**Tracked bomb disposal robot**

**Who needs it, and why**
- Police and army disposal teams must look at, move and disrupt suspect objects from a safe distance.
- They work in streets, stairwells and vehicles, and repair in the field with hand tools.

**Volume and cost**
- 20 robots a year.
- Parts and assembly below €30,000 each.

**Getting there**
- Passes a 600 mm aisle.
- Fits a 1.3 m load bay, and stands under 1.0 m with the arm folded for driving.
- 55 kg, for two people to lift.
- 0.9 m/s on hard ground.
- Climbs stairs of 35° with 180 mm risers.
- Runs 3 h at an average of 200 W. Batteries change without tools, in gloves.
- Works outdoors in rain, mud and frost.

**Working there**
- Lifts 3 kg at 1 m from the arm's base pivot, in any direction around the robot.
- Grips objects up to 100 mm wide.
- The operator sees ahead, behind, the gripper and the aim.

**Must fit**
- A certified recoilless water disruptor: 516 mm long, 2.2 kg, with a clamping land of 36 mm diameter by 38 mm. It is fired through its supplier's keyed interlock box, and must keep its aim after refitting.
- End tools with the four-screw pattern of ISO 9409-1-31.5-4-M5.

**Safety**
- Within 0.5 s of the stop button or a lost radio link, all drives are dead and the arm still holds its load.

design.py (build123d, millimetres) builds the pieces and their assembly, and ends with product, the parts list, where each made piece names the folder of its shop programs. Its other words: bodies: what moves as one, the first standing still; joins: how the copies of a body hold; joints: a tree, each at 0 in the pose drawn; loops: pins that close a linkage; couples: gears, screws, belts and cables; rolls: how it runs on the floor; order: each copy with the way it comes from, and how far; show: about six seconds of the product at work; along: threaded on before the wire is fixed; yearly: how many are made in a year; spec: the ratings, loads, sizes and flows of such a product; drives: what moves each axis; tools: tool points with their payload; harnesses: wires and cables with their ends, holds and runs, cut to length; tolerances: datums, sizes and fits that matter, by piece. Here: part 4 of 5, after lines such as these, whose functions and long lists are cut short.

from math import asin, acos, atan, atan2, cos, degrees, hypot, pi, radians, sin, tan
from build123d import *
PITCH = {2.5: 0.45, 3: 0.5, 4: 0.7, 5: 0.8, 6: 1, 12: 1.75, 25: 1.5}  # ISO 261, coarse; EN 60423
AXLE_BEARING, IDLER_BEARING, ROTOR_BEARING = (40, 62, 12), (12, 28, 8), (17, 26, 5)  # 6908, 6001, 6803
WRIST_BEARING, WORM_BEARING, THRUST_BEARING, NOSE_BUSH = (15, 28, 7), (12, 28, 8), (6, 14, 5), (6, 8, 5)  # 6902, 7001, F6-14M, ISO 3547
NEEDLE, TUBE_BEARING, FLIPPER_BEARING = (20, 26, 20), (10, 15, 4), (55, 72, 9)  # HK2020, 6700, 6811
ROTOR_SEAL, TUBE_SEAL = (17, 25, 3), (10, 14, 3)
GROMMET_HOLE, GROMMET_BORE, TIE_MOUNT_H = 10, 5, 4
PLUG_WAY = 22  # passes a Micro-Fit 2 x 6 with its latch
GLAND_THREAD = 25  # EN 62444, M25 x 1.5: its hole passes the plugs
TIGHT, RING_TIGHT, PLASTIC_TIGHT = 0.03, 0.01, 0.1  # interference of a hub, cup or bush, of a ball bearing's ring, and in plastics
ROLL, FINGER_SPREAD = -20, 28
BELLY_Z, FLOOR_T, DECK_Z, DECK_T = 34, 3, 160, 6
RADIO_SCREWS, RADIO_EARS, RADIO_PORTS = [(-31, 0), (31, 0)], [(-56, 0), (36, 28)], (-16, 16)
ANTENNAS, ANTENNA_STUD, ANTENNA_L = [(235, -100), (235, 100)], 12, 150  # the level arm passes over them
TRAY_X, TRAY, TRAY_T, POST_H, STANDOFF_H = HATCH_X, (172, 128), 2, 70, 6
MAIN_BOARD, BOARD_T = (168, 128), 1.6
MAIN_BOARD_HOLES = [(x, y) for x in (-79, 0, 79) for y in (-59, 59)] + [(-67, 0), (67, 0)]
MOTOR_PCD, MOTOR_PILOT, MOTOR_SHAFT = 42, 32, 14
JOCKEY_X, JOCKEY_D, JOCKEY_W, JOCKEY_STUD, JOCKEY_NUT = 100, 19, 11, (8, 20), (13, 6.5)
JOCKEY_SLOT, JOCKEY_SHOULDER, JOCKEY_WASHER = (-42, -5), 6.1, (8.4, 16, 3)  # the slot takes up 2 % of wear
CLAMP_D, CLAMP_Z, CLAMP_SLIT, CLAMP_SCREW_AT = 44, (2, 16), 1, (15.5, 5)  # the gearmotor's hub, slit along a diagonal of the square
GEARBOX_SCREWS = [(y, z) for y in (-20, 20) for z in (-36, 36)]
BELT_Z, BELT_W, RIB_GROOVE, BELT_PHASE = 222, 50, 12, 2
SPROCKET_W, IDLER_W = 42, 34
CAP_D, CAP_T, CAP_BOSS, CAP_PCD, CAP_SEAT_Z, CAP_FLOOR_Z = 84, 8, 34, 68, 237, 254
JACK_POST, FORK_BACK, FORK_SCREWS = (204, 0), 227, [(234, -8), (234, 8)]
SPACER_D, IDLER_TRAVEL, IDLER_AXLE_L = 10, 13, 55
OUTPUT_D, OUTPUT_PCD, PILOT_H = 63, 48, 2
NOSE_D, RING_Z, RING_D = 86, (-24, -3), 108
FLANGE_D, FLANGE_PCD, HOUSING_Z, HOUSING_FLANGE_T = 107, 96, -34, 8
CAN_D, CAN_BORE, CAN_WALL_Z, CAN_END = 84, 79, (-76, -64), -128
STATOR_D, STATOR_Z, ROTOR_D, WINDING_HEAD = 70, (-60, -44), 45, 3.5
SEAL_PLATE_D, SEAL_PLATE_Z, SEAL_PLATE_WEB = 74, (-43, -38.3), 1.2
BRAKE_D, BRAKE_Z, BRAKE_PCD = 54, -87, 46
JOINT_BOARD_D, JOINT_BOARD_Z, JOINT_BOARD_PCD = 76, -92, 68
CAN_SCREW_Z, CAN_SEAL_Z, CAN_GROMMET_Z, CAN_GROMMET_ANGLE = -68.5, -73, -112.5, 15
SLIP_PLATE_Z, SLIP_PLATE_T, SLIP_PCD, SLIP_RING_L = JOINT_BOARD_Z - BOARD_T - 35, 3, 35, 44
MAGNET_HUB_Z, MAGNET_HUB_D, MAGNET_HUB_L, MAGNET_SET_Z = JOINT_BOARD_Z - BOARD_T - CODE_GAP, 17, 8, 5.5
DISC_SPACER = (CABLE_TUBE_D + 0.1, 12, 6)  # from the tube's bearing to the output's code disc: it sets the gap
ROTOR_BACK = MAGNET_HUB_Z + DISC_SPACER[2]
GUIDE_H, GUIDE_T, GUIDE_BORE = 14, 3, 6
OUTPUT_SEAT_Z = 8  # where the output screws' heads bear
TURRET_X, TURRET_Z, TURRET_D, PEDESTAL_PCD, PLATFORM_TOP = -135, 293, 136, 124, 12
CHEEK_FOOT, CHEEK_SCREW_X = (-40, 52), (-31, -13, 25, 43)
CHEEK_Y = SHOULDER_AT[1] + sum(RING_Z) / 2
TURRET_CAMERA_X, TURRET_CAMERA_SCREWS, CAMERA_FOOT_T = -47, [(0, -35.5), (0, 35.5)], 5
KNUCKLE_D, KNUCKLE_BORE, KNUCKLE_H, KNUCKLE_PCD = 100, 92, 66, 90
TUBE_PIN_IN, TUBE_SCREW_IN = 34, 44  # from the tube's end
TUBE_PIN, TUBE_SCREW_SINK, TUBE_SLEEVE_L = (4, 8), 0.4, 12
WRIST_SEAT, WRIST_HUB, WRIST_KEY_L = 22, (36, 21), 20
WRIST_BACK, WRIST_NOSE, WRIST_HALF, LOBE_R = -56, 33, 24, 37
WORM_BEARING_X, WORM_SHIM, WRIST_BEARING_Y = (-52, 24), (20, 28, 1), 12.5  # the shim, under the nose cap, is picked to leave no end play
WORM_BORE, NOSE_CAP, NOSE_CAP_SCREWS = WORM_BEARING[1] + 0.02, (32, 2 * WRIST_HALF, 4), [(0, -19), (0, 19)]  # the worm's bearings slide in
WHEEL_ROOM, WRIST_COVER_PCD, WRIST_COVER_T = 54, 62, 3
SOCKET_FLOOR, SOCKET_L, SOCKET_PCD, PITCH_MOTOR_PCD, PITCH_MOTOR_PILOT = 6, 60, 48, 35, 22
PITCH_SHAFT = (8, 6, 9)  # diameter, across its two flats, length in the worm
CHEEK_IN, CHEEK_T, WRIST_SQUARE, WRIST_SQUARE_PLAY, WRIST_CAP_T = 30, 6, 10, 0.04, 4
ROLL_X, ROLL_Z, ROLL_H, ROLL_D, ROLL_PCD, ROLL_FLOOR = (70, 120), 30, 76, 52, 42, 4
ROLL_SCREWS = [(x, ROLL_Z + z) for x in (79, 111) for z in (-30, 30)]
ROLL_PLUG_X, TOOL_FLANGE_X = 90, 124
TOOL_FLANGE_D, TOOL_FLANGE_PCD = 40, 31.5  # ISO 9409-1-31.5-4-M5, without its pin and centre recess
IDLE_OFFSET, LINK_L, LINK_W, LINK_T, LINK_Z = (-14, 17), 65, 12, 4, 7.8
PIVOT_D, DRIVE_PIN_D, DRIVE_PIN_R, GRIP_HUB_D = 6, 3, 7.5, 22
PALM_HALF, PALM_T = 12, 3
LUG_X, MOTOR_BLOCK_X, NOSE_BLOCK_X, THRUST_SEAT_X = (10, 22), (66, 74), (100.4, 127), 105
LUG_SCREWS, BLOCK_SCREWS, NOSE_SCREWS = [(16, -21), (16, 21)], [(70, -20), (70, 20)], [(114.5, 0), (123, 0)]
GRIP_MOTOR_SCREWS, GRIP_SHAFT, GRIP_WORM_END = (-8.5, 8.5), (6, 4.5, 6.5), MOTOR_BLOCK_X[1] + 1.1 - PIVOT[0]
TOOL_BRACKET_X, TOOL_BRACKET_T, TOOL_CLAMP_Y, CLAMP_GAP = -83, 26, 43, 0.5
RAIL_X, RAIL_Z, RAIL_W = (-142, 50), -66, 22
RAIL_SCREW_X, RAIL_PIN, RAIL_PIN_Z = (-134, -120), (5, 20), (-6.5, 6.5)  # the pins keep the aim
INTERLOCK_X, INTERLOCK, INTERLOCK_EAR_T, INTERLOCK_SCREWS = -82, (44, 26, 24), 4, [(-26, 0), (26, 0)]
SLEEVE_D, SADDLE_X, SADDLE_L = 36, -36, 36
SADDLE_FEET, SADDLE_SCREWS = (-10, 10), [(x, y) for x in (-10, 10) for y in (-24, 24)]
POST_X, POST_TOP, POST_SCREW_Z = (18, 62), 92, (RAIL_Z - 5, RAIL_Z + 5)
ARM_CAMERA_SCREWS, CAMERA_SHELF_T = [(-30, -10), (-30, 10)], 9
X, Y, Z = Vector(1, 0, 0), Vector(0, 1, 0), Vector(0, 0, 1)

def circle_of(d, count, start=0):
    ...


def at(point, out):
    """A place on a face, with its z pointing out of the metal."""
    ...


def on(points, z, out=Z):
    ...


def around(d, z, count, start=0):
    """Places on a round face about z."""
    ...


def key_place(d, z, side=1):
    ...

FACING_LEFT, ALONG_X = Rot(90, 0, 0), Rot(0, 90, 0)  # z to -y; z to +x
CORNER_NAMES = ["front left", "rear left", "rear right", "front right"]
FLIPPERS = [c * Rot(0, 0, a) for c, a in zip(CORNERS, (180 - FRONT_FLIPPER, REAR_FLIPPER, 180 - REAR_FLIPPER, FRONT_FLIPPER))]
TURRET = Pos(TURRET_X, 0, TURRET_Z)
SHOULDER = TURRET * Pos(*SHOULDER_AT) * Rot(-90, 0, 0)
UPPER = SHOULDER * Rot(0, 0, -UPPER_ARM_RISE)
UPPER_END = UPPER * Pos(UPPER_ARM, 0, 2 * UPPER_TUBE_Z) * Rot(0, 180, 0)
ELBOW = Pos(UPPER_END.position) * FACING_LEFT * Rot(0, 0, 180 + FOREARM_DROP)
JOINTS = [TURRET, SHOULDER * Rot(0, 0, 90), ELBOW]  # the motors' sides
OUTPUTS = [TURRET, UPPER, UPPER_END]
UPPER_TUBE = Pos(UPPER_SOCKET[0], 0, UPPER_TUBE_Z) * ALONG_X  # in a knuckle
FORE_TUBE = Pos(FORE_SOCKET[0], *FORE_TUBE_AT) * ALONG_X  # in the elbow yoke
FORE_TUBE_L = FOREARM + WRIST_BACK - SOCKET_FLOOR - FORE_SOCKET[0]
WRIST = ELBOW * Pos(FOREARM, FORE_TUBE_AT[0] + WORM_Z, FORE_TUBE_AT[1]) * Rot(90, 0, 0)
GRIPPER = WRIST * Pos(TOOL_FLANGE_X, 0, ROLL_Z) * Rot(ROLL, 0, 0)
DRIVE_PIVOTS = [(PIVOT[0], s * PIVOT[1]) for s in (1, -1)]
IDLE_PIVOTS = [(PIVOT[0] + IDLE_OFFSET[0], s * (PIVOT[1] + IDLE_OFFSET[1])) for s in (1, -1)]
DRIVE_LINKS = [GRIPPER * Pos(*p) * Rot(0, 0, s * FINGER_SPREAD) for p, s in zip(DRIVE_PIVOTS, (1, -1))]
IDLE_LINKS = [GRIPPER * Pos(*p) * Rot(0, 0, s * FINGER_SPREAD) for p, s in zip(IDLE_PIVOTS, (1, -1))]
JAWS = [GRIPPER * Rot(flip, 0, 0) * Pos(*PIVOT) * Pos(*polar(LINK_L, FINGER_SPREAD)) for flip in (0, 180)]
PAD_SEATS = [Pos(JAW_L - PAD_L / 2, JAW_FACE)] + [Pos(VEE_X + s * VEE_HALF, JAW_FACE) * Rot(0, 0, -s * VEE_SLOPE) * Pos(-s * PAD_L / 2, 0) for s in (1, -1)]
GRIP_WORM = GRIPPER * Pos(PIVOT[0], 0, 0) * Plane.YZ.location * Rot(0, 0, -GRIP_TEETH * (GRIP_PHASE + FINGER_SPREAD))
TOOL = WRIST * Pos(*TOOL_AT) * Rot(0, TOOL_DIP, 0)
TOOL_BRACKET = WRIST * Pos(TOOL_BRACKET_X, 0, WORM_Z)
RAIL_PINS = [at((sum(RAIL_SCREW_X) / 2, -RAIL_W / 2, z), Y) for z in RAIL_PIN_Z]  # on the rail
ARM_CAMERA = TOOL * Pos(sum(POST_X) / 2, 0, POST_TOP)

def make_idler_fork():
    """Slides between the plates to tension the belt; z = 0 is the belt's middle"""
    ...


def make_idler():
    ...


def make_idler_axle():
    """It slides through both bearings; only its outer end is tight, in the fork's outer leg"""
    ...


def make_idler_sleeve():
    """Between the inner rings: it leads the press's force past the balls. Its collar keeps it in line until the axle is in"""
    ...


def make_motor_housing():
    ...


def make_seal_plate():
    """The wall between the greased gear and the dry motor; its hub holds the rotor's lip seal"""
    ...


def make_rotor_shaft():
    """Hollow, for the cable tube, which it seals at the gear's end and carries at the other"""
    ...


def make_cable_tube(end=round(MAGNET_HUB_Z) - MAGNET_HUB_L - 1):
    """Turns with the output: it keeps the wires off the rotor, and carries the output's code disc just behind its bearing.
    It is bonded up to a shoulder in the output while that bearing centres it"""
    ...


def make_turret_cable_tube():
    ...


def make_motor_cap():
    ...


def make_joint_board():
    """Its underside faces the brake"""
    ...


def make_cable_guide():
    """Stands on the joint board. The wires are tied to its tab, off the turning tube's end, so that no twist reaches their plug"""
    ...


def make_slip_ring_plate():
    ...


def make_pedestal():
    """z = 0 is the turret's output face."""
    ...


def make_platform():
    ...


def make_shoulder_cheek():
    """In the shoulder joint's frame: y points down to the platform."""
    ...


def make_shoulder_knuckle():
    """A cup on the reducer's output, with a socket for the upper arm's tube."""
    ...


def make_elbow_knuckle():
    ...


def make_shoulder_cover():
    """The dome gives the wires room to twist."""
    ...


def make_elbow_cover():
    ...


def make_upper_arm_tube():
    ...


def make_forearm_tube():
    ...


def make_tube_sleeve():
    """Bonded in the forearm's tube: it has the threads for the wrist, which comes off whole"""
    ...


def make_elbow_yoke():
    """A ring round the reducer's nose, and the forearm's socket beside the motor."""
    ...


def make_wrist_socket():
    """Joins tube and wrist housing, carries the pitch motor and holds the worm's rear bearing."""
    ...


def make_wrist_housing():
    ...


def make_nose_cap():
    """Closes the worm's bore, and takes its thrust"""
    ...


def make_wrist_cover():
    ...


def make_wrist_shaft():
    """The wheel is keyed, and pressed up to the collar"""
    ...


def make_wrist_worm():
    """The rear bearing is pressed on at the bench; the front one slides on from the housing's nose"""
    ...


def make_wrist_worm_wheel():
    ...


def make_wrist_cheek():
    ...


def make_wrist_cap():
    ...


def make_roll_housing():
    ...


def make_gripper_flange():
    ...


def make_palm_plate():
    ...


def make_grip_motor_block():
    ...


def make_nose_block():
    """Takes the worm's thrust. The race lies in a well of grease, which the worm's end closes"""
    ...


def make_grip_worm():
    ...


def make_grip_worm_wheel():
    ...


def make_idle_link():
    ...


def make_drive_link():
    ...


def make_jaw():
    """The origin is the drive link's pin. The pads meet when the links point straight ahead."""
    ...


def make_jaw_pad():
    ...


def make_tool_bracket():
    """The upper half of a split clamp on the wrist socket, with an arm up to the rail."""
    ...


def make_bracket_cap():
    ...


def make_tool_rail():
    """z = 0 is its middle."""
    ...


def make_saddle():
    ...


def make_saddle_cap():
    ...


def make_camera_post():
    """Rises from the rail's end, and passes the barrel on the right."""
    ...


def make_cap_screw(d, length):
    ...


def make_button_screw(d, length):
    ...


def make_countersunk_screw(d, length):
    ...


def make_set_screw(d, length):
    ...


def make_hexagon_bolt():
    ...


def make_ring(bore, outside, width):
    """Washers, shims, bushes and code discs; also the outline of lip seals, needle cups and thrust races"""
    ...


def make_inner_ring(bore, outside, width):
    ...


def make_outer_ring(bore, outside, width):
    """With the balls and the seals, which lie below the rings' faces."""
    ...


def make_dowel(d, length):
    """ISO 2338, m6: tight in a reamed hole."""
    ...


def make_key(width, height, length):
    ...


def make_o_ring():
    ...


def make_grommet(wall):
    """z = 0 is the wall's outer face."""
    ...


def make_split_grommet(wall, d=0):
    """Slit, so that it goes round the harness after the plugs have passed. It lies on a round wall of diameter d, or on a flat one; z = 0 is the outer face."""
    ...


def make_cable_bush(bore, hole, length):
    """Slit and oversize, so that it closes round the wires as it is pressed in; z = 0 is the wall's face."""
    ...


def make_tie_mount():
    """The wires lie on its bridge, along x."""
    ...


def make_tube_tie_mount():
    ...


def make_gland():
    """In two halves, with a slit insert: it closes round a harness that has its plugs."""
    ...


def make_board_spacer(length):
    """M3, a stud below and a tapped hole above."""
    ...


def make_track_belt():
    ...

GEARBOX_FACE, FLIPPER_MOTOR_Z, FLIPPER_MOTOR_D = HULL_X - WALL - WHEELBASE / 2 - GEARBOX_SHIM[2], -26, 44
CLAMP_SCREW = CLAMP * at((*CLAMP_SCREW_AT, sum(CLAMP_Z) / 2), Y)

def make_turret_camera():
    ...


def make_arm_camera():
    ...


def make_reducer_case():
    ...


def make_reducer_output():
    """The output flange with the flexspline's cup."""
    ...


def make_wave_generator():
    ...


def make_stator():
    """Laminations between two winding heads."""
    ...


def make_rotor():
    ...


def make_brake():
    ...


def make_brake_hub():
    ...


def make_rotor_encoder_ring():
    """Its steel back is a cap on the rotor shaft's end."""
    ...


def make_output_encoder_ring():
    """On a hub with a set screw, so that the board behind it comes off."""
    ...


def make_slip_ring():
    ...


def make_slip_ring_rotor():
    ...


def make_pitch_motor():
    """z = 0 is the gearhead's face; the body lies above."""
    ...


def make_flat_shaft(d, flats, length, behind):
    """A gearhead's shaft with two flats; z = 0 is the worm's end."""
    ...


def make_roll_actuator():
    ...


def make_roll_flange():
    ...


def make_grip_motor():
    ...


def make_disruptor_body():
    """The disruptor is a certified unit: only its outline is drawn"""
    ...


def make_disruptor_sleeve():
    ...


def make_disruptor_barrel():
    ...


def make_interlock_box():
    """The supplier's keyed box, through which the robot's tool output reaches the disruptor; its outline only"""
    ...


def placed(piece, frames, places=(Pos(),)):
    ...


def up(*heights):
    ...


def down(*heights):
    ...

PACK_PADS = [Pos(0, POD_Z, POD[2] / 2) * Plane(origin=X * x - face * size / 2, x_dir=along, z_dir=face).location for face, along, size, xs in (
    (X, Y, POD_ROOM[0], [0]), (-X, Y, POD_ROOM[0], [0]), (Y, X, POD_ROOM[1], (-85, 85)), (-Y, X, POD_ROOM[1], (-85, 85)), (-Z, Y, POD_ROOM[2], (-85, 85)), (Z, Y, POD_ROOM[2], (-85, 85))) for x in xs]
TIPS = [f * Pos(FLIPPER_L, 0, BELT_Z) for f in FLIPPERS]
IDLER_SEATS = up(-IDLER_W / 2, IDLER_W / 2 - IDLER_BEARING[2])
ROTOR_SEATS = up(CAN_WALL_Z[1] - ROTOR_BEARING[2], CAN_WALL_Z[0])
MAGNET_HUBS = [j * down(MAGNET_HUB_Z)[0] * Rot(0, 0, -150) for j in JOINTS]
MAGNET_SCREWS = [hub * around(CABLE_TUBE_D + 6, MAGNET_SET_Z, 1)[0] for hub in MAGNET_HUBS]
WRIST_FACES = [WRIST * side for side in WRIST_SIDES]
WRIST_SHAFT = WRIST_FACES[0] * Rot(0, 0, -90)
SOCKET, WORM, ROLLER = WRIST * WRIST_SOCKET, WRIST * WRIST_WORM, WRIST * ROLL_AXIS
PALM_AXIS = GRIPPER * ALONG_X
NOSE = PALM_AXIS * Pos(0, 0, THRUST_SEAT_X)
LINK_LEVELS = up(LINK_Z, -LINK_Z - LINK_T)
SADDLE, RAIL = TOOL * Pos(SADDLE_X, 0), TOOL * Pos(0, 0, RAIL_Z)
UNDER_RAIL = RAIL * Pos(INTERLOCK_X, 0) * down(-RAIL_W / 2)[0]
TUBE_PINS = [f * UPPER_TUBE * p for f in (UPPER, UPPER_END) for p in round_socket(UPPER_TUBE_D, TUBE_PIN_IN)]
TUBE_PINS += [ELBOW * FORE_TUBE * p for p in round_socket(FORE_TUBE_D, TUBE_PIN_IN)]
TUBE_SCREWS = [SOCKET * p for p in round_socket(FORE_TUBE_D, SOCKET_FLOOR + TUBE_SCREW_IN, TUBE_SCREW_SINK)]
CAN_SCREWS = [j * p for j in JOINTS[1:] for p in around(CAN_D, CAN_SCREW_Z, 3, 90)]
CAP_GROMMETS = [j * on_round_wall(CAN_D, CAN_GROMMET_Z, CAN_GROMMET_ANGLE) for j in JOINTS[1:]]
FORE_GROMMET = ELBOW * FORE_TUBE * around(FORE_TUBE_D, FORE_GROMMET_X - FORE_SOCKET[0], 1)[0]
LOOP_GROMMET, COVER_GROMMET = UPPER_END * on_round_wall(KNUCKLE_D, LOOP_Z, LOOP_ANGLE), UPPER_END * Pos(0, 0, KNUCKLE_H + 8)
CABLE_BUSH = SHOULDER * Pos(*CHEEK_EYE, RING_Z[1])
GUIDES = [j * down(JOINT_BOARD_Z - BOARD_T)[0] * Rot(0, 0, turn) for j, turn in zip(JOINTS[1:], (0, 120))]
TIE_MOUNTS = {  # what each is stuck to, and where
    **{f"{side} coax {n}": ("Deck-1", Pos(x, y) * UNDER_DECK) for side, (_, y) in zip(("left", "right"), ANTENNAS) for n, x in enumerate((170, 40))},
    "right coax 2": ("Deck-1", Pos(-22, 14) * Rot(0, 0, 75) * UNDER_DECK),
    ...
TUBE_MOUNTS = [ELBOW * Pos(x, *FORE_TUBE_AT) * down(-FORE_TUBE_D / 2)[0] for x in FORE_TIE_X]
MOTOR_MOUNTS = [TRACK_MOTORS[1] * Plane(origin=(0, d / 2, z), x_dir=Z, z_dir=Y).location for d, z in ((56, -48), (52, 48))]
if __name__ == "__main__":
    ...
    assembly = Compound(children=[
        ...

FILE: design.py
        *placed(make_button_screw(6, 12), FLIPPERS, up(CAP_FLOOR_Z + 2)),  # Hub screw
        *placed(make_idler_fork(), TIPS),  # Idler fork
        *placed(make_hexagon_bolt(), FLIPPERS, [at((JACK_POST[0] + SPACER_D / 2 + 4, 0, BELT_Z), -X)]),  # Tension bolt
        *placed(make_idler_axle(), TIPS),  # Idler axle
        *placed(make_idler_sleeve(), TIPS),  # Idler sleeve
        *placed(make_idler(), TIPS),  # Idler

        *placed(make_outer_ring(*IDLER_BEARING), TIPS, IDLER_SEATS),  # Idler bearing outer
        *placed(make_inner_ring(*IDLER_BEARING), TIPS, IDLER_SEATS),  # Idler bearing inner
        *placed(make_ring(12.1, 18, 1), TIPS, up(-IDLER_W / 2 - 1, IDLER_W / 2)),  # Idler shim
        *placed(make_track_belt(), [f * p for f, p in zip(FLIPPERS, 2 * (down(BELT_Z) + up(BELT_Z)))]),  # Track belt

        *placed(make_motor_housing(), JOINTS),  # Motor housing
        *placed(make_stator(), JOINTS),  # Stator
        *placed(make_rotor(), JOINTS, up(STATOR_Z[0])),  # Rotor
        *placed(make_rotor_shaft(), JOINTS),  # Rotor shaft
        *placed(make_outer_ring(*ROTOR_BEARING), JOINTS, ROTOR_SEATS),  # Rotor bearing outer
        *placed(make_inner_ring(*ROTOR_BEARING), JOINTS, ROTOR_SEATS),  # Rotor bearing inner
        *placed(make_seal_plate(), JOINTS),  # Seal plate
        *placed(make_ring(*ROTOR_SEAL), JOINTS, down(SEAL_PLATE_Z[1] - 0.3)),  # Rotor seal
        *placed(make_ring(*TUBE_SEAL), JOINTS, down(RING_Z[0] - 0.3)),  # Tube seal
        *placed(make_outer_ring(*TUBE_BEARING), JOINTS, up(ROTOR_BACK)),  # Tube bearing outer
        *placed(make_inner_ring(*TUBE_BEARING), JOINTS, up(ROTOR_BACK)),  # Tube bearing inner
        *placed(make_ring(*DISC_SPACER), JOINTS, up(MAGNET_HUB_Z)),  # Disc spacer
        *placed(make_reducer_case(), JOINTS),  # Reducer case
        *placed(make_reducer_output(), OUTPUTS),  # Reducer output
        *placed(make_wave_generator(), JOINTS, up(RING_Z[0] - 13)),  # Wave generator
        *placed(make_cap_screw(5, 30), JOINTS, on(circle_of(FLANGE_PCD, 8, 22.5), HOUSING_Z - HOUSING_FLANGE_T, -Z)),  # Reducer screw
        *placed(make_cap_screw(6, 20), OUTPUTS, on(circle_of(OUTPUT_PCD, 6, 30), OUTPUT_SEAT_Z)),  # Output screw
        *placed(make_brake(), JOINTS),  # Brake
        *placed(make_brake_hub(), JOINTS),  # Brake hub
        *placed(make_cap_screw(3, 12), JOINTS, on(circle_of(BRAKE_PCD, 3, 60), BRAKE_Z + 4, -Z)),  # Brake screw
        *placed(make_rotor_encoder_ring(), JOINTS),  # Rotor encoder ring
        *placed(make_output_encoder_ring(), MAGNET_HUBS),  # Output encoder ring
        *placed(make_set_screw(3, 3), MAGNET_SCREWS),  # Encoder set screw
        TURRET * make_turret_cable_tube(),  # Turret cable tube-1
        *placed(make_cable_tube(), OUTPUTS[1:]),  # Cable tube
        *placed(make_board_spacer(CAN_WALL_Z[0] - JOINT_BOARD_Z), JOINTS, on(circle_of(JOINT_BOARD_PCD, 3), CAN_WALL_Z[0], -Z)),  # Board spacer
        *placed(make_joint_board(), JOINTS, down(JOINT_BOARD_Z)),  # Joint board
        *placed(make_cable_guide(), GUIDES),  # Cable guide
        *placed(make_cap_screw(3, 20), GUIDES, on(circle_of(JOINT_BOARD_PCD, 3), GUIDE_H)),  # Joint board screw
        *placed(make_motor_cap(), JOINTS[1:]),  # Motor cap
        *placed(make_o_ring(), JOINTS[1:], up(CAN_SEAL_Z)),  # Cap O-ring
        *placed(make_countersunk_screw(3, 8), CAN_SCREWS),  # Motor cap screw
        *placed(make_split_grommet((CAN_D - CAN_BORE) / 2, CAN_D), CAP_GROMMETS),  # Cap grommet
        FORE_GROMMET * make_grommet(2.5),  # Grommet-1
        LOOP_GROMMET * make_split_grommet((KNUCKLE_D - KNUCKLE_BORE) / 2, KNUCKLE_D),  # Loop grommet-1
        COVER_GROMMET * make_split_grommet(4),  # Cover grommet-1
        CABLE_BUSH * make_cable_bush(GROMMET_BORE + 2, PLUG_WAY, 10),  # Cable bush-1
        *placed(make_tie_mount(), [place for _, place in TIE_MOUNTS.values()]),  # Tie mount
        *placed(make_tube_tie_mount(), TUBE_MOUNTS + MOTOR_MOUNTS),  # Tube tie mount

        TURRET * make_pedestal(),  # Pedestal-1
        *placed(make_cap_screw(5, 16), [Pos(TURRET_X, 0)], on(circle_of(PEDESTAL_PCD, 8, 22.5), DECK_Z - DECK_T, -Z)),  # Pedestal screw
        *placed(make_board_spacer(JOINT_BOARD_Z - BOARD_T - SLIP_PLATE_Z), [TURRET], on(circle_of(JOINT_BOARD_PCD, 3), JOINT_BOARD_Z - BOARD_T, -Z)),  # Slip ring spacer
        *placed(make_slip_ring_plate(), [TURRET], down(SLIP_PLATE_Z)),  # Slip ring plate
        *placed(make_cap_screw(3, 8), [TURRET], on(circle_of(JOINT_BOARD_PCD, 3), SLIP_PLATE_Z - SLIP_PLATE_T, -Z)),  # Slip plate screw
        *placed(make_slip_ring(), [TURRET], up(SLIP_PLATE_Z - SLIP_PLATE_T)),  # Slip ring
        *placed(make_slip_ring_rotor(), [TURRET], up(SLIP_PLATE_Z - SLIP_PLATE_T)),  # Slip ring rotor
        *placed(make_cap_screw(3, 6), [TURRET], on(circle_of(SLIP_PCD, 3), SLIP_PLATE_Z - SLIP_PLATE_T - 3, -Z)),  # Slip ring screw
        TURRET * make_platform(),  # Platform-1
        TURRET * Pos(0, 0, PLATFORM_TOP) * make_gland(),  # Cable gland-1
        TURRET * Pos(TURRET_CAMERA_X, 0, PLATFORM_TOP) * make_turret_camera(),  # Turret camera-1
        *placed(make_cap_screw(4, 12), [TURRET * Pos(TURRET_CAMERA_X, 0)], on(TURRET_CAMERA_SCREWS, PLATFORM_TOP + CAMERA_FOOT_T)),  # Turret camera screw
        SHOULDER * make_shoulder_cheek(),  # Shoulder cheek-1
        *placed(make_cap_screw(6, 20), [TURRET], on([(x, CHEEK_Y) for x in CHEEK_SCREW_X], 6.5 - PILOT_H, -Z)),  # Cheek screw
        UPPER * make_shoulder_knuckle(),  # Shoulder knuckle-1
        UPPER * Pos(0, 0, KNUCKLE_H) * make_shoulder_cover(),  # Shoulder cover-1
        UPPER * UPPER_TUBE * make_upper_arm_tube(),  # Upper arm tube-1
        UPPER_END * make_elbow_knuckle(),  # Elbow knuckle-1
        UPPER_END * Pos(0, 0, KNUCKLE_H) * make_elbow_cover(),  # Elbow cover-1
        *placed(make_cap_screw(3, 10), OUTPUTS[1:], on(circle_of(KNUCKLE_PCD, 4), KNUCKLE_H + 4)),  # Knuckle cover screw
        ELBOW * make_elbow_yoke(),  # Elbow yoke-1
        ELBOW * FORE_TUBE * make_forearm_tube(),  # Forearm tube-1
        *placed(make_dowel(*TUBE_PIN), TUBE_PINS, up(-TUBE_PIN[1])),  # Tube pin
        ELBOW * FORE_TUBE * Pos(0, 0, FORE_TUBE_L - TUBE_SCREW_IN) * make_tube_sleeve(),  # Tube sleeve-1
        *placed(make_countersunk_screw(4, 12), TUBE_SCREWS),  # Tube screw

        SOCKET * make_wrist_socket(),  # Wrist socket-1
        *placed(make_cap_screw(4, 16), [SOCKET], on(circle_of(SOCKET_PCD, 4, 45), SOCKET_FLOOR)),  # Wrist socket screw
        SOCKET * Pos(0, 0, SOCKET_FLOOR) * make_pitch_motor(),  # Pitch motor-1
        WORM * Pos(0, 0, WORM_BEARING_X[0] - 2) * make_flat_shaft(*PITCH_SHAFT, 19.9),  # Pitch motor shaft-1
        *placed(make_cap_screw(3, 8), [SOCKET], on(circle_of(PITCH_MOTOR_PCD, 4), 3.2, -Z)),  # Pitch motor screw
        WORM * make_wrist_worm(),  # Wrist worm-1
        WORM * down(WRIST_NOSE)[0] * make_ring(*WORM_SHIM),  # Worm shim-1
        WORM * Pos(0, 0, WRIST_NOSE) * make_nose_cap(),  # Nose cap-1
        *placed(make_button_screw(4, 12), [WORM], on(NOSE_CAP_SCREWS, WRIST_NOSE + NOSE_CAP[2])),  # Nose cap screw
        *placed(make_outer_ring(*WORM_BEARING), [WORM], up(*WORM_BEARING_X)),  # Worm bearing outer
        *placed(make_inner_ring(*WORM_BEARING), [WORM], up(*WORM_BEARING_X)),  # Worm bearing inner
        WRIST * make_wrist_housing(),  # Wrist housing-1
        WRIST_FACES[0] * make_wrist_cover(),  # Wrist cover-1
        *placed(make_countersunk_screw(3, 8), WRIST_FACES[:1], on(circle_of(WRIST_COVER_PCD, 4, 45), WRIST_HALF + WRIST_COVER_T)),  # Wrist cover screw
        *placed(make_outer_ring(*WRIST_BEARING), WRIST_FACES, up(WRIST_BEARING_Y)),  # Wrist bearing outer
        *placed(make_inner_ring(*WRIST_BEARING), WRIST_FACES, up(WRIST_BEARING_Y)),  # Wrist bearing inner
        *placed(make_ring(WRIST_BEARING[0], 21, 4), WRIST_FACES, up(WRIST_HALF - 4)),  # Wrist seal
        WRIST_SHAFT * make_wrist_shaft(),  # Wrist shaft-1
        WRIST_SHAFT * key_place(WRIST_SEAT, 0) * make_key(6, 6, WRIST_KEY_L),  # Wrist key-1
        WRIST_SHAFT * make_wrist_worm_wheel(),  # Wrist worm wheel-1
        *placed(make_wrist_cheek(), WRIST_FACES[1:], up(-CHEEK_IN - CHEEK_T, CHEEK_IN)),  # Wrist cheek
        *placed(make_wrist_cap(), WRIST_FACES, up(CHEEK_IN + CHEEK_T)),  # Wrist cap
        *placed(make_button_screw(5, 12), WRIST_FACES, up(CHEEK_IN + CHEEK_T + WRIST_CAP_T)),  # Wrist cap screw
        WRIST * make_roll_housing(),  # Roll housing-1
        *placed(make_button_screw(4, 12), [WRIST], [at((x, s * (CHEEK_IN + CHEEK_T), z), Y * s) for s in (1, -1) for x, z in ROLL_SCREWS]),  # Wrist cheek screw
        ROLLER * make_roll_actuator(),  # Roll actuator-1
        ROLLER * Rot(0, 0, ROLL) * make_roll_flange(),  # Tool flange-1
        *placed(make_countersunk_screw(4, 10), [ROLLER], on(circle_of(ROLL_PCD, 4, 45), ROLL_X[0], -Z)),  # Roll actuator screw

        GRIPPER * make_gripper_flange(),  # Gripper flange-1
        *placed(make_cap_screw(5, 12), [PALM_AXIS], on(circle_of(TOOL_FLANGE_PCD, 4, 45), LUG_X[0] - 5.5)),  # Gripper screw
        *placed(make_palm_plate(), [GRIPPER], up(PALM_HALF) + down(-PALM_HALF)),  # Palm plate
        *placed(make_button_screw(4, 12), [GRIPPER, GRIPPER * Rot(180, 0, 0)], on(BLOCK_SCREWS + NOSE_SCREWS + LUG_SCREWS, PALM_HALF + PALM_T)),  # Palm screw
        GRIPPER * make_grip_motor_block(),  # Grip motor block-1
        GRIPPER * make_nose_block(),  # Nose block-1
        PALM_AXIS * make_grip_motor(),  # Grip motor-1
        GRIP_WORM * Pos(0, 0, GRIP_WORM_END) * make_flat_shaft(*GRIP_SHAFT, 18),  # Grip motor shaft-1
        *placed(make_cap_screw(2.5, 8), [PALM_AXIS], on([(0, y) for y in GRIP_MOTOR_SCREWS], MOTOR_BLOCK_X[1] - 4)),  # Grip motor screw
        GRIP_WORM * make_grip_worm(),  # Grip worm-1
        PALM_AXIS * Pos(0, 0, MOTOR_BLOCK_X[1]) * make_ring(6.1, 19, 1),  # Thrust washer-1
        NOSE * Pos(0, 0, -THRUST_BEARING[2]) * make_ring(*THRUST_BEARING[:2], 3.46),  # Thrust bearing inner-1
        NOSE * Pos(0, 0, -1.5) * make_ring(THRUST_BEARING[0] + 0.2, THRUST_BEARING[1], 1.5),  # Thrust bearing outer-1
        NOSE * make_ring(NOSE_BUSH[0] + 0.03, NOSE_BUSH[1] + TIGHT, NOSE_BUSH[2]),  # Nose bush-1
        *placed(make_grip_worm_wheel(), DRIVE_LINKS),  # Grip worm wheel
        *placed(make_drive_link(), DRIVE_LINKS, LINK_LEVELS),  # Drive link
        *placed(make_idle_link(), IDLE_LINKS, LINK_LEVELS),  # Idle link
        *placed(make_dowel(DRIVE_PIN_D, 22), DRIVE_LINKS, [Pos(DRIVE_PIN_R, 0, -11)]),  # Drive pin
        *placed(make_dowel(PIVOT_D, 30), [GRIPPER], on(DRIVE_PIVOTS + IDLE_PIVOTS, -15)),  # Pivot pin
        *placed(make_dowel(PIVOT_D, 24), DRIVE_LINKS + IDLE_LINKS, [Pos(LINK_L, 0, -12)]),  # Link pin
        *placed(make_jaw(), JAWS),  # Jaw
        *placed(make_jaw_pad(), JAWS, [place * FACING_LEFT for place in PAD_SEATS]),  # Jaw pad

        TOOL_BRACKET * make_tool_bracket(),  # Tool bracket-1
        TOOL_BRACKET * Rot(180, 0, 0) * make_bracket_cap(),  # Bracket cap-1
        *placed(make_cap_screw(6, 20), [TOOL_BRACKET], on([(0, s * TOOL_CLAMP_Y) for s in (-1, 1)], -CLAMP_GAP - 9, -Z)),  # Bracket cap screw
        RAIL * make_tool_rail(),  # Tool rail-1
        *placed(make_cap_screw(5, 25), [RAIL], [at((x, RAIL_W / 2 - 6, 0), Y) for x in RAIL_SCREW_X]),  # Rail screw
        *placed(make_dowel(*RAIL_PIN), [RAIL * pin for pin in RAIL_PINS], up(-RAIL_PIN[1] / 2)),  # Rail pin
        UNDER_RAIL * make_interlock_box(),  # Interlock box-1
        *placed(make_cap_screw(4, 12), [UNDER_RAIL], on(INTERLOCK_SCREWS, INTERLOCK_EAR_T)),  # Interlock screw
        SADDLE * make_saddle(),  # Saddle-1
        *placed(make_cap_screw(5, 25), [RAIL], on([(SADDLE_X + x, 0) for x in SADDLE_FEET], 6 - RAIL_W / 2, -Z)),  # Saddle screw
        SADDLE * make_saddle_cap(),  # Saddle cap-1
        *placed(make_cap_screw(4, 16), [SADDLE], on(SADDLE_SCREWS, 8.5)),  # Saddle cap screw
        TOOL * ALONG_X * make_disruptor_body(),  # Disruptor body-1
        TOOL * ALONG_X * make_disruptor_sleeve(),  # Disruptor sleeve-1
        TOOL * ALONG_X * make_disruptor_barrel(),  # Disruptor barrel-1
        TOOL * make_camera_post(),  # Camera post-1
        *placed(make_cap_screw(4, 16), [TOOL], [at((POST_X[1] - 4, 0, z), X) for z in POST_SCREW_Z]),  # Camera post screw
        ARM_CAMERA * make_arm_camera(),  # Arm camera-1
        *placed(make_cap_screw(4, 16), [ARM_CAMERA], on(ARM_CAMERA_SCREWS, -CAMERA_SHELF_T, -Z)),  # Arm camera screw
    ])


# ================================================================ product
AL, HARD_AL, SHEET_AL = "aluminium 6061-T6", "aluminium 7075-T6", "aluminium 5052-H32"
ANODISED, BLACK, GREY, BRIGHT, NYLON, RUBBER = "#1d1e21 anodised", "#1d1e21 paint", "#34363b paint", "aluminium", "#26272a plastic", "black rubber"


def made(material, finish, *names):
    return {n: {"folder": n.lower().replace(" ", "_"), "material": material, "finish": finish} for n in names}


def screws(size, *names, finish="blackened steel"):
    return {n: {"bought": size, "finish": finish} for n in names}


def unit(name, parts, **more):
    """A bought unit; parts: {piece: (grams, finish)} or (grams, finish, threads)."""
    return {n: {"bought": name, "grams": p[0], "finish": p[1], **({"threads": p[2]} if len(p) > 2 else {}), **more} for n, p in parts.items()}


def bearing(name, size):
    return {f"{name} {ring}": {"bought": f"BEARING {size}"} for ring in ("outer", "inner")}


def point(frame, x=0, y=0, z=0):
    return [round(v, 3) for v in (frame * Pos(x, y, z)).position]


def way(frame, x=0, y=0, z=0):
    return [round(v, 6) for v in ((frame * Pos(x, y, z)).position - frame.position).normalized()]


def threads(places, d, depth, male=False, pitch=None):
    return [{"male": male, "d": d, "pitch": pitch or PITCH[d], "from": point(p), "to": point(p, z=-depth)} for p in places]


def of(k, *kinds):
    """The copies that belong to the k-th corner, side or joint; a kind is a name, or (name, copies in each)."""
    kinds = [kind if isinstance(kind, tuple) else (kind, 1) for kind in kinds]
    return [f"{name}-{k * count + i + 1}" for name, count in kinds for i in range(count)]


def one(k, name):
    return f"{name}-{k + 1}"


PANEL_THREAD = threads([Pos()], 22, 18, True, 1)
PIECES = {
    **made(AL, ANODISED, "Side plate", "End wall", "Deck", "Bearing housing", "Wheel", "Inner plate", "Outer plate", "Flipper spacer", "Idler fork", "Motor housing", "Motor cap",
           "Pedestal", "Platform", "Shoulder cheek", "Shoulder knuckle", "Shoulder cover", "Upper arm tube", "Elbow knuckle", "Elbow cover", "Elbow yoke", "Forearm tube",
           "Wrist socket", "Wrist housing", "Wrist cover", "Nose cap", "Roll housing", "Grip motor block", "Jaw", "Tool bracket", "Bracket cap"),
    **made(AL, BRIGHT, "Motor bracket", "Jockey post", "Idler sleeve", "Tube sleeve", "Seal plate", "Wrist cap", "Gripper flange", "Palm plate", "Nose block", "Tool rail", "Saddle", "Saddle cap"),
    **made(HARD_AL, BRIGHT, "Chain wheel", "Motor chain wheel", "Sprocket shaft", "Hub cap", "Drive link", "Idle link"),
    **made(HARD_AL, ANODISED, "Wrist cheek"),
    **made(SHEET_AL, ANODISED, "Floor", "Hatch", "Port cover"),
    **made(SHEET_AL, BRIGHT, "Tray", "Slip ring plate", "Gearbox shim"),
    **made("alloy steel 42CrMo4", "blackened steel", "Wrist shaft", "Rotor shaft", "Wrist worm"),
    **made("stainless steel 420", "stainless steel", "Grip worm"),
    **made("case-hardening steel 16MnCr5", "steel", "Flipper shaft"),
    **made("stainless steel 304", "stainless steel", "Handle", "Pod post", "Idler axle", "Cable tube", "Turret cable tube"),
    **made("acetal (POM)", "black plastic", "Track sprocket", "Idler", "Skid"),
    **made("PA12", NYLON, "Battery pod", "Pod lid", "Radio cover", "Belt support", "Camera post", "Cable guide"),
    **made("rubber NR", RUBBER, "Tyre", "Jaw pad"),
    **made("rubber NBR", RUBBER, "Port gasket"),
    **made("foam", RUBBER, "Hatch gasket", "Pack pad"),  # closed-cell EPDM
    **made("FR4", "green", "Main board", "Joint board"),

    # Every screw but the pods' takes medium thread lock, which also seals the holes that are tapped through the hull
    **screws("ISO7380 M4x8", "Hatch screw", "Tray screw"),
    **screws("ISO7380 M4x12", "Floor screw", "Post screw", "Radio screw", "Radio cover screw", "Wrist cheek screw", "Palm screw", "Nose cap screw"),
    **screws("ISO7380 M4x16", "Wall screw", "Deck screw"),
    **screws("ISO7380 M5x10", "Jockey post screw"),
    **screws("ISO7380 M5x12", "Handle screw", "Bracket screw", "Inner plate screw", "Wrist cap screw"),
    **screws("ISO7380 M5x12", "Outer plate screw", "Hub cap screw", finish="stainless steel"),
    **screws("ISO7380 M5x16", "Flipper motor screw"),
    **screws("ISO7380 M6x12", "Hub screw", finish="stainless steel"),
    **screws("ISO4762 M2.5x8", "Grip motor screw"),
    **screws("ISO4762 M3x6", "Main board screw", "Slip ring screw"),
    **screws("ISO4762 M3x8", "Slip plate screw", "Pitch motor screw"),
    **screws("ISO4762 M3x10", "Drive camera screw", "Knuckle cover screw"),
    **screws("ISO4762 M3x12", "Brake screw"),
    **screws("ISO4762 M3x20", "Joint board screw"),
    **screws("ISO4762 M4x12", "Housing screw", "Turret camera screw", "Interlock screw"),
    **screws("ISO4762 M4x16", "Wrist socket screw", "Saddle cap screw", "Camera post screw", "Arm camera screw"),
    **screws("ISO4762 M5x12", "Gripper screw"),
    **screws("ISO4762 M5x16", "Pedestal screw"),
    **screws("ISO4762 M5x25", "Rail screw", "Saddle screw"),
    **screws("ISO4762 M5x30", "Reducer screw"),
    **screws("ISO4762 M6x16", "Clamp screw"),  # 12.9, at 15 N m
    **screws("ISO4762 M6x20", "Output screw", "Cheek screw", "Bracket cap screw"),
    **screws("ISO10642 M3x8", "Motor cap screw", "Wrist cover screw", "Port screw"),
    **screws("ISO10642 M4x10", "Roll actuator screw"),
    **screws("ISO10642 M4x12", "Tube screw"),
    **screws("ISO10642 M4x16", "Skid screw"),
    **screws("ISO10642 M5x16", "Track motor screw", "Pod post screw"),
    **screws("ISO4035 M12", "Antenna nut"),
    **screws("ISO2338 4x8", "Tube pin"),
    **screws("ISO4026 M3x3", "Encoder set screw"),  # 0.1 N m at most, for the tube's thin wall
    **screws("ISO4026 M5x6", "Chain wheel set screw"),
    **screws("ISO4026 M5x16", "Motor set screw"),
    **screws("ISO4017 M6x25", "Tension bolt"),
    "Drive pin": {"bought": "ISO2338 3x22"}, "Pivot pin": {"bought": "ISO2338 6x30"}, "Link pin": {"bought": "ISO2338 6x24"},
    "Rail pin": {"bought": "ISO2338 5x20"}, "Standoff": {"bought": f"STANDOFF M3x{STANDOFF_H}"}, "Cap O-ring": {"bought": "ORING 76x1.5"},
    **bearing("Idler bearing", 6001), **bearing("Rotor bearing", 6803), **bearing("Wrist bearing", 6902),
    **unit("ball bearing 6700-2RS, 10 x 15 x 4", {"Tube bearing outer": (1.2, "steel"), "Tube bearing inner": (0.7, "steel")}),
    **unit("stainless thrust ball bearing SF6-14M, 6 x 14 x 5", {"Thrust bearing inner": (2.3, "stainless steel"), "Thrust bearing outer": (1.2, "stainless steel")}),
    **unit("angular contact ball bearing 7001, 12 x 28 x 8", {"Worm bearing outer": (14, "steel"), "Worm bearing inner": (7, "steel")}),  # face to face
    **unit("bronze thrust washer 6 x 19 x 1", {"Thrust washer": (2, "bronze")}),
    **unit("cam follower 19 x 11, M8, with a hexagon socket in each end", {"Jockey roller": (29, "steel", threads(up(JOCKEY_SHOULDER + JOCKEY_STUD[1]), 8, 10, True, 1.25))}),
    **unit("square nut DIN 557 M8", {"Jockey nut": (6, "zinc steel", threads(up(JOCKEY_NUT[1]), 8, JOCKEY_NUT[1], pitch=1.25))}),
    **unit("hardened spacer washer 8.4 x 16 x 3", {"Jockey washer": (3.4, "blackened steel")}),
    **unit("knurled thumb screw DIN 464 M5 x 16", {"Pod screw": (17, "blackened steel", threads(up(0), 5, 16, True))}),
    **unit("bronze-backed PTFE bush 6 x 8 x 5", {"Nose bush": (0.8, "bronze")}),
    **unit("ball bearing 6908-2RS, 40 x 62 x 12", {"Axle bearing outer": (70, "steel"), "Axle bearing inner": (40, "steel")}),
    **unit("needle bearing HK2020-2RS, 20 x 26 x 20", {"Needle bearing": (23, "steel")}),
    **unit("lip seal 45 x 62 x 7 NBR", {"Axle seal": (17, RUBBER)}, material="rubber NBR"),
    **unit("lip seal 15 x 21 x 4 NBR", {"Wrist seal": (2, RUBBER)}, material="rubber NBR"),
    **unit("lip seal 17 x 25 x 3 NBR", {"Rotor seal": (1.5, RUBBER)}, material="rubber NBR"),
    **unit("lip seal 10 x 14 x 3 NBR", {"Tube seal": (0.5, RUBBER)}, material="rubber NBR"),
    **unit("precision spacer sleeve 10 x 12 x 6, brass", {"Disc spacer": (1.7, "brass")}),
    **unit("ball bearing 6811-2RS, 55 x 72 x 9", {"Flipper bearing outer": (53, "steel"), "Flipper bearing inner": (30, "steel")}),
    **unit("circlip DIN 471 40 x 1.75", {"Circlip": (6, "blackened steel")}, material="spring steel", flexible=True),
    **unit("parallel key DIN 6885 A 8 x 7 x 25", {"Chain wheel key": (10, "steel")}),
    **unit("parallel key DIN 6885 A 8 x 7 x 40", {"Wheel key": (17, "steel")}),
    **unit("parallel key DIN 6885 A 5 x 5 x 25", {"Motor key": (5, "steel")}),
    **unit("parallel key DIN 6885 A 6 x 6 x 20", {"Wrist key": (5, "steel")}),
    **unit("extra large washer ISO 7094 M6", {"Hub washer": (5, "stainless steel")}),
    **unit("shim ring DIN 988 12 x 18 x 1", {"Idler shim": (1, "steel")}),
    **unit("shim ring DIN 988 20 x 28 x 1", {"Worm shim": (2.4, "steel")}),
    **unit("slit cable bush 7 x 22", {"Cable bush": (5, RUBBER)}, material="rubber EPDM"),
    **unit("split cable gland M25 x 1.5 with a slit insert for 6 mm, IP67", {"Cable gland": (16, "black plastic", threads(up(0), GLAND_THREAD, 10, True))}, material="PA6"),
    **unit("adhesive cable tie saddle for tubes, 13 x 13", {"Tube tie mount": (0.4, "black plastic")}, material="PA6"),
    **unit("adhesive cable tie mount 13 x 13", {"Tie mount": (0.4, "black plastic")}, material="PA6"),
    **unit("grommet 5 x 10 for 2.5 mm walls", {"Grommet": (1, RUBBER)}, material="rubber EPDM"),
    **{name: {"bought": f"slit grommet 5 x 22 for {wall} mm walls", "grams": 3, "finish": RUBBER, "material": "rubber EPDM"}
       for name, wall in (("Cap grommet", 2.5), ("Loop grommet", 4), ("Cover grommet", 4))},
    **unit("hexagon spacer M4 x 70, aluminium", {"Tray post": (8, BRIGHT, threads(down(0) + up(POST_H), 4, 12))}),
    **unit("hexagon spacer M3 x 16, male and female", {"Board spacer": (3, "brass", threads(up(0), 3, 6, True) + threads(up(16), 3, 7))}),
    **unit("hexagon spacer M3 x 35, male and female", {"Slip ring spacer": (7, "brass", threads(up(0), 3, 6, True) + threads(up(35), 3, 7))}),
    # A throat takes a hob that is fed in radially, which the shop has not: both wheels come finish-bored from a gear maker.
    **unit("throated worm wheel DIN 3975, CuSn12, module 1.5, 32 teeth, bore 22 with keyway", {"Wrist worm wheel": (205, "bronze")}, material="phosphor bronze"),
    **unit("throated worm wheel DIN 3975, CuSn12, module 1, 28 teeth, bore 6 with pin hole", {"Grip worm wheel": (70, "bronze")}, material="phosphor bronze"),
    **unit("roller chain 081, 60 links with the connecting link", {"Long chain": (213, "blackened steel")}),
    **unit("roller chain 081, 48 links with the connecting link", {"Short chain": (171, "blackened steel")}),
    **unit("toothed belt 50 T10/970, steel cord, with guide rib and 32 welded cleats", {"Track belt": (520, RUBBER)}, material="TPU"),

    **unit("brushless servo gearmotor 24 V 250 W, planetary 30:1, 1 N m brake, encoder, CAN driver",
           {"Track motor": (1450, GREY, threads(on(circle_of(MOTOR_PCD, 4, 45), 0), 5, 10)), "Track motor shaft": (70, "steel")}),

    **unit("brushless servo gearmotor 24 V 90 W, worm 5:1 and high-torque strain wave size 25 100:1, 0.4 N m brake, slip clutch, clamp hub, absolute encoder, CAN driver",
           {"Flipper motor": (1500, GREY, threads([at((GEARBOX_FACE, y, z), X) for y, z in GEARBOX_SCREWS], 5, 10)),
            "Flipper motor output": (380, "steel", threads([CLAMP_SCREW * Pos(0, 0, -CLAMP_SCREW_AT[1] - CLAMP_SLIT / 2)], 6, 11))}),
    **unit("strain wave reducer size 25, 160:1, high-torque type, output on sealed crossed rollers in a steel housing",
           {"Reducer case": (900, BLACK), "Reducer output": (460, "steel", threads(on(circle_of(OUTPUT_PCD, 6, 30), 0), 6, 14)), "Wave generator": (140, "steel")}),
    **unit("frameless brushless motor 70 x 16, 24 V 150 W, 1.1 N m", {"Stator": (240, "copper"), "Rotor": (110, "steel")}),
    **unit("spring-applied brake 24 V 5 W, 1.2 N m", {"Brake": (125, "blackened steel"), "Brake hub": (25, "steel")}),
    **unit("magnetic nonius code disc 30 x 14.5 x 3, 32 and 31 pole pairs, on a steel cap for a shaft of 17", {"Rotor encoder ring": (10, "nickel")}),
    **unit("magnetic nonius code disc 30 mm, 32 and 31 pole pairs, on a steel set screw hub, bore 10", {"Output encoder ring": (17, "nickel", threads(around(MAGNET_HUB_D, MAGNET_SET_Z, 1), 3, 3.5))}),
    **unit("capsule slip ring, 4 x 10 A and 8 x 2 A", {"Slip ring": (55, "black plastic"), "Slip ring rotor": (10, "black plastic")}),
    **unit("brushless servo gearmotor 40 mm 24 V 40 W, planetary 23:1, 0.1 N m brake, multi-turn absolute encoder, CAN driver",
           {"Pitch motor": (470, GREY, threads(on(circle_of(PITCH_MOTOR_PCD, 4), 0, -Z), 3, 7)), "Pitch motor shaft": (10, "steel")}),
    **unit("servo actuator 52 mm 24 V 20 W, strain wave 100:1, brake, absolute encoder, CAN driver, built-in slip ring",
           {"Roll actuator": (290, BLACK, threads(on(circle_of(ROLL_PCD, 4, 45), ROLL_X[0] + ROLL_FLOOR, -Z), 4, 8)),
            "Tool flange": (80, "steel", threads(on(circle_of(TOOL_FLANGE_PCD, 4, 45), TOOL_FLANGE_X), 5, 10))}),
    **unit("flat brushless servo gearmotor 22 x 40 x 42, 24 V 20 W, spur gears 128:1, multi-turn absolute encoder, CAN driver, IP67, M8 socket",
           {"Grip motor": (115, BLACK, threads(on([(0, y) for y in GRIP_MOTOR_SCREWS], MOTOR_BLOCK_X[0]), 2.5, 5.5)), "Grip motor shaft": (5, "steel")}),
    **unit("lithium-ion battery pack 25.2 V 14 Ah with protection board, its thermistor, and a blind-mate socket", {"Battery": (1650, "blue plastic")}),
    **unit("blind-mate panel plug 22 mm, two poles, 30 V 30 A, IP67, with leads", {"Battery dock": (25, "black plastic", PANEL_THREAD)}),
    **unit("membrane vent 22 mm, IP67", {"Vent": (8, "black plastic", PANEL_THREAD)}),
    **unit("control and video radio 12 V 10 W, two SMA ports, frame pulse and switch outputs", {"Radio": (220, BRIGHT, threads(on(RADIO_SCREWS, 0, -Z), 4, 10))}),
    **unit("whip antenna 150 mm on a spring base, M12 stud, with coax lead", {"Antenna": (70, BLACK, threads(up(0), 12, ANTENNA_STUD, True))}),
    **unit("panel camera with lamps 12 V 3 W, IP67", {"Drive camera": (45, BLACK)}),
    **unit("wide-angle camera with lamps 12 V 5 W, IP67", {"Turret camera": (170, BLACK)}),
    **unit("zoom camera 12 V 4 W, IP67", {"Arm camera": (240, GREY, threads(on(ARM_CAMERA_SCREWS, 0, -Z), 4, 9))}),
    **unit("latching emergency stop button 22 mm, NC, 24 V 3 A, IP67, with leads", {"Emergency stop button": (35, "red plastic", PANEL_THREAD)}),
    **unit("charge socket 22 mm with cap, 30 V 5 A, IP67, with leads", {"Charge socket": (25, "black plastic", PANEL_THREAD)}),
    **unit("rotary switch 22 mm, 24 V 5 A, IP67, with leads", {"Main switch": (25, "black plastic", PANEL_THREAD)}),
    **unit("panel nut M22 x 1", {"Panel nut": (6, "nickel", threads(up(4), 22, 4, pitch=1))}),
    **unit("recoilless water-jet disruptor, certified unit with its own interlock",
           {"Disruptor body": (1300, "brass"), "Disruptor sleeve": (500, "stainless steel"), "Disruptor barrel": (400, "brass")}),
    **unit("keyed interlock box 12 V of the disruptor's supplier, IP67, with its lead", {"Interlock box": (60, BLACK)}),
}

ARM_JOINTS = ["turret", "shoulder", "elbow"]
FINGERS = ["left", "right"]
ALL_MOUNTS = of(0, ("Tie mount", len(TIE_MOUNTS)))
DECK_MOUNTS, FLOOR_MOUNTS, GEARBOX_MOUNTS, TOOL_MOUNTS, KNUCKLE_MOUNTS = (
    [copy for copy, (wall, _) in zip(ALL_MOUNTS, TIE_MOUNTS.values()) if wall.startswith(walls)] for walls in ("Deck", "Floor", "Flipper", ("Tool", "Saddle"), ("Shoulder", "Elbow")))
ARM_MOUNTS = TOOL_MOUNTS + of(0, ("Tube tie mount", 2))
CABLE_TUBES = ["Turret cable tube-1", "Cable tube-1", "Cable tube-2"]


def motor_side(k):
    return of(k, "Motor housing", "Stator", "Seal plate", "Rotor seal", ("Rotor bearing outer", 2), "Reducer case", ("Reducer screw", 8), "Brake", ("Brake screw", 3), ("Board spacer", 3), "Joint board") + of(
        k - 1, "Cable guide", ("Joint board screw", 3), "Motor cap", "Cap O-ring", ("Motor cap screw", 3), "Cap grommet")


def output_side(k):
    return of(k, "Reducer output", ("Output screw", 6), "Tube bearing inner", "Disc spacer", "Output encoder ring", "Encoder set screw") + [CABLE_TUBES[k]]


BODIES = {
    "hull": ["Floor-1"],
    **{f"{n} drive": of(k, "Track motor shaft", "Motor key", "Motor chain wheel", "Motor set screw") for k, n in enumerate(FINGERS)},
    **{f"{n} wheel": of(k, "Sprocket shaft", ("Axle bearing inner", 2), ("Needle bearing", 2), "Chain wheel key", ("Wheel key", 2), "Chain wheel", "Chain wheel set screw", "Wheel", "Tyre",
                        "Flipper bearing inner", "Track sprocket", "Circlip") for k, n in enumerate(CORNER_NAMES)},
    **{f"{n} flipper": of(k, "Flipper shaft", "Flipper motor output", "Clamp screw", "Inner plate", "Flipper bearing outer", "Outer plate", ("Flipper spacer", 5), ("Belt support", 2),
                          ("Inner plate screw", 7), ("Outer plate screw", 7), "Hub cap", ("Hub cap screw", 6), "Hub washer", "Hub screw", "Idler fork", "Tension bolt", "Idler axle",
                          ("Idler bearing inner", 2), "Idler sleeve", ("Idler shim", 2), "Track belt") for k, n in enumerate(CORNER_NAMES)},
    **{f"{n} idler": of(k, "Idler", ("Idler bearing outer", 2)) for k, n in enumerate(CORNER_NAMES)},
    **{f"{n} rotor": of(k, "Rotor shaft", "Rotor", ("Rotor bearing inner", 2), "Wave generator", "Brake hub", "Rotor encoder ring", "Tube seal", "Tube bearing outer") for k, n in enumerate(ARM_JOINTS)},
    "turret": of(0, "Platform", "Slip ring rotor", "Cable gland", "Turret camera", ("Turret camera screw", 2), "Shoulder cheek", ("Cheek screw", 4), "Cable bush") + output_side(0) + motor_side(1),
    "upper arm": of(0, "Upper arm tube", "Shoulder knuckle", "Shoulder cover", "Elbow knuckle", "Elbow cover", ("Knuckle cover screw", 8), ("Tube pin", 8), "Loop grommet", "Cover grommet")
    + KNUCKLE_MOUNTS + output_side(1) + output_side(2),
    "forearm": of(0, "Forearm tube", "Elbow yoke", "Wrist socket", ("Wrist socket screw", 4), "Pitch motor", ("Pitch motor screw", 4), ("Worm bearing outer", 2), "Worm shim", "Wrist housing",
                  "Nose cap", ("Nose cap screw", 2), "Grommet",
                  "Wrist cover", ("Wrist cover screw", 4), ("Wrist bearing outer", 2), ("Wrist seal", 2), "Tool bracket", "Bracket cap", ("Bracket cap screw", 2), "Tool rail",
                  ("Rail screw", 2), ("Rail pin", 2), "Interlock box", ("Interlock screw", 2),
                  "Saddle", ("Saddle screw", 2), "Saddle cap", ("Saddle cap screw", 4), "Disruptor body", "Disruptor sleeve", "Disruptor barrel", "Camera post",
                  ("Camera post screw", 2), "Arm camera", ("Arm camera screw", 2), "Tube sleeve", ("Tube screw", 4)) + of(2, ("Tube pin", 4)) + ARM_MOUNTS + motor_side(2),
    "wrist worm": of(0, "Wrist worm", "Pitch motor shaft", ("Worm bearing inner", 2)),
    "wrist": of(0, "Wrist shaft", "Wrist key", "Wrist worm wheel", ("Wrist bearing inner", 2), ("Wrist cheek", 2), ("Wrist cap", 2), ("Wrist cap screw", 2),
                "Roll housing", ("Wrist cheek screw", 8), "Roll actuator", ("Roll actuator screw", 4)),
    "palm": of(0, "Gripper flange", "Tool flange", ("Gripper screw", 4), ("Palm plate", 2), ("Palm screw", 12), "Grip motor block", "Nose block", "Grip motor", ("Grip motor screw", 2),
               "Thrust washer", "Thrust bearing outer", "Nose bush", ("Pivot pin", 4)),
    "grip worm": ["Grip worm-1", "Grip motor shaft-1", "Thrust bearing inner-1"],
    **{f"{n} finger": of(k, "Grip worm wheel", ("Drive link", 2), "Drive pin", "Link pin") for k, n in enumerate(FINGERS)},
    **{f"{n} idle links": of(k, ("Idle link", 2)) + of(k + 2, "Link pin") for k, n in enumerate(FINGERS)},
    **{f"{n} jaw": of(k, "Jaw", ("Jaw pad", 3)) for k, n in enumerate(FINGERS)},
}


def joined(how, host, copies):
    return [[copy, host, how] for copy in copies]


# The hull's seams and fittings, the reducers' flanges, the arm's covers and the wrist's socket and nose cap are bedded in a sealant that doesn't set
# Dowels also take retaining compound; lip seals are drawn at their nominal size, and are sold oversize
JOINS = [
    *joined("press", "Tray-1", of(0, ("Standoff", len(MAIN_BOARD_HOLES)))),
    ["Hatch gasket-1", "Deck-1", "glue"],
    *[join for k in range(2) for join in (
        *joined("glue", one(k, "Battery pod"), of(k, "Pod lid", ("Pack pad", len(PACK_PADS)))[:-2]),
        *joined("glue", one(k, "Pod lid"), of(k, ("Pack pad", len(PACK_PADS)), "Battery")[-3:]))],
    *[join for k in range(4) for join in (
        *joined("press", one(k, "Bearing housing"), of(k, ("Axle bearing outer", 2), "Axle seal")),
        *joined("press", one(k, "Sprocket shaft"), of(k, ("Axle bearing inner", 2), ("Needle bearing", 2))),
        *joined("glue", one(k, "Sprocket shaft"), of(k, ("Needle bearing", 2))),  # retaining compound
        *joined("snap", one(k, "Sprocket shaft"), of(k, "Circlip")),
        *joined("glue", one(k, "Wheel"), of(k, "Tyre")),
        *joined("press", one(k, "Wheel"), of(k, "Flipper bearing inner")),
        *joined("glue", one(k, "Wheel"), of(k, "Flipper bearing inner")),  # retaining compound: the hub shrinks from the ring in frost
        *joined("press", one(k, "Flipper shaft"), of(k, "Hub cap")),
        *joined("clamp", one(k, "Flipper shaft"), of(k, "Flipper motor output")),
        *joined("press", one(k, "Idler"), of(k, ("Idler bearing outer", 2))),
        *joined("press", one(k, "Idler axle"), of(k, "Idler fork")))],
    *[join for k in range(3) for join in (
        *joined("glue", one(k, "Motor housing"), of(k, "Stator", "Seal plate")),
        *joined("press", one(k, "Motor housing"), of(k, ("Rotor bearing outer", 2), "Seal plate")),
        *joined("press", one(k, "Seal plate"), of(k, "Rotor seal")),
        *joined("press", one(k, "Rotor shaft"), of(k, "Rotor", ("Rotor bearing inner", 2), "Wave generator", "Brake hub", "Tube seal", "Tube bearing outer")),
        *joined("glue", one(k, "Rotor shaft"), of(k, "Rotor", "Wave generator", "Brake hub", "Rotor encoder ring")),  # retaining compound
        *joined("glue", CABLE_TUBES[k], of(k, "Reducer output")))],
    ["Slip ring rotor-1", "Turret cable tube-1", "glue"],  # a bead of silicone, which gives, and peels off for service
    *joined("glue", "Upper arm tube-1", ["Shoulder knuckle-1", "Elbow knuckle-1"]),
    *joined("glue", "Forearm tube-1", ["Elbow yoke-1", "Tube sleeve-1"]),
    *[join for k, socket in enumerate(of(0, "Shoulder knuckle", "Elbow knuckle", "Elbow yoke")) for join in joined("press", socket, of(k, ("Tube pin", 4)))],
    *[[grommet, wall, "snap"] for grommet, wall in zip(of(0, ("Cap grommet", 2), "Grommet", "Loop grommet", "Cover grommet"), of(0, ("Motor cap", 2), "Forearm tube", "Elbow knuckle", "Elbow cover"))],
    ["Cable bush-1", "Shoulder cheek-1", "press"],
    *joined("press", "Tool bracket-1", of(0, ("Rail pin", 2))),
    *[[one(k, "Tie mount"), wall, "glue"] for k, (wall, _) in enumerate(TIE_MOUNTS.values())],
    *joined("glue", "Forearm tube-1", of(0, ("Tube tie mount", 2))),
    *joined("glue", "Track motor-2", of(1, ("Tube tie mount", 2))),
    ["Worm bearing inner-1", "Wrist worm-1", "press"],
    *joined("press", "Wrist cover-1", of(0, "Wrist bearing outer", "Wrist seal")),
    *joined("press", "Wrist housing-1", of(1, "Wrist bearing outer", "Wrist seal")),
    ["Wrist worm wheel-1", "Wrist shaft-1", "press"],
    ["Nose bush-1", "Nose block-1", "press"],
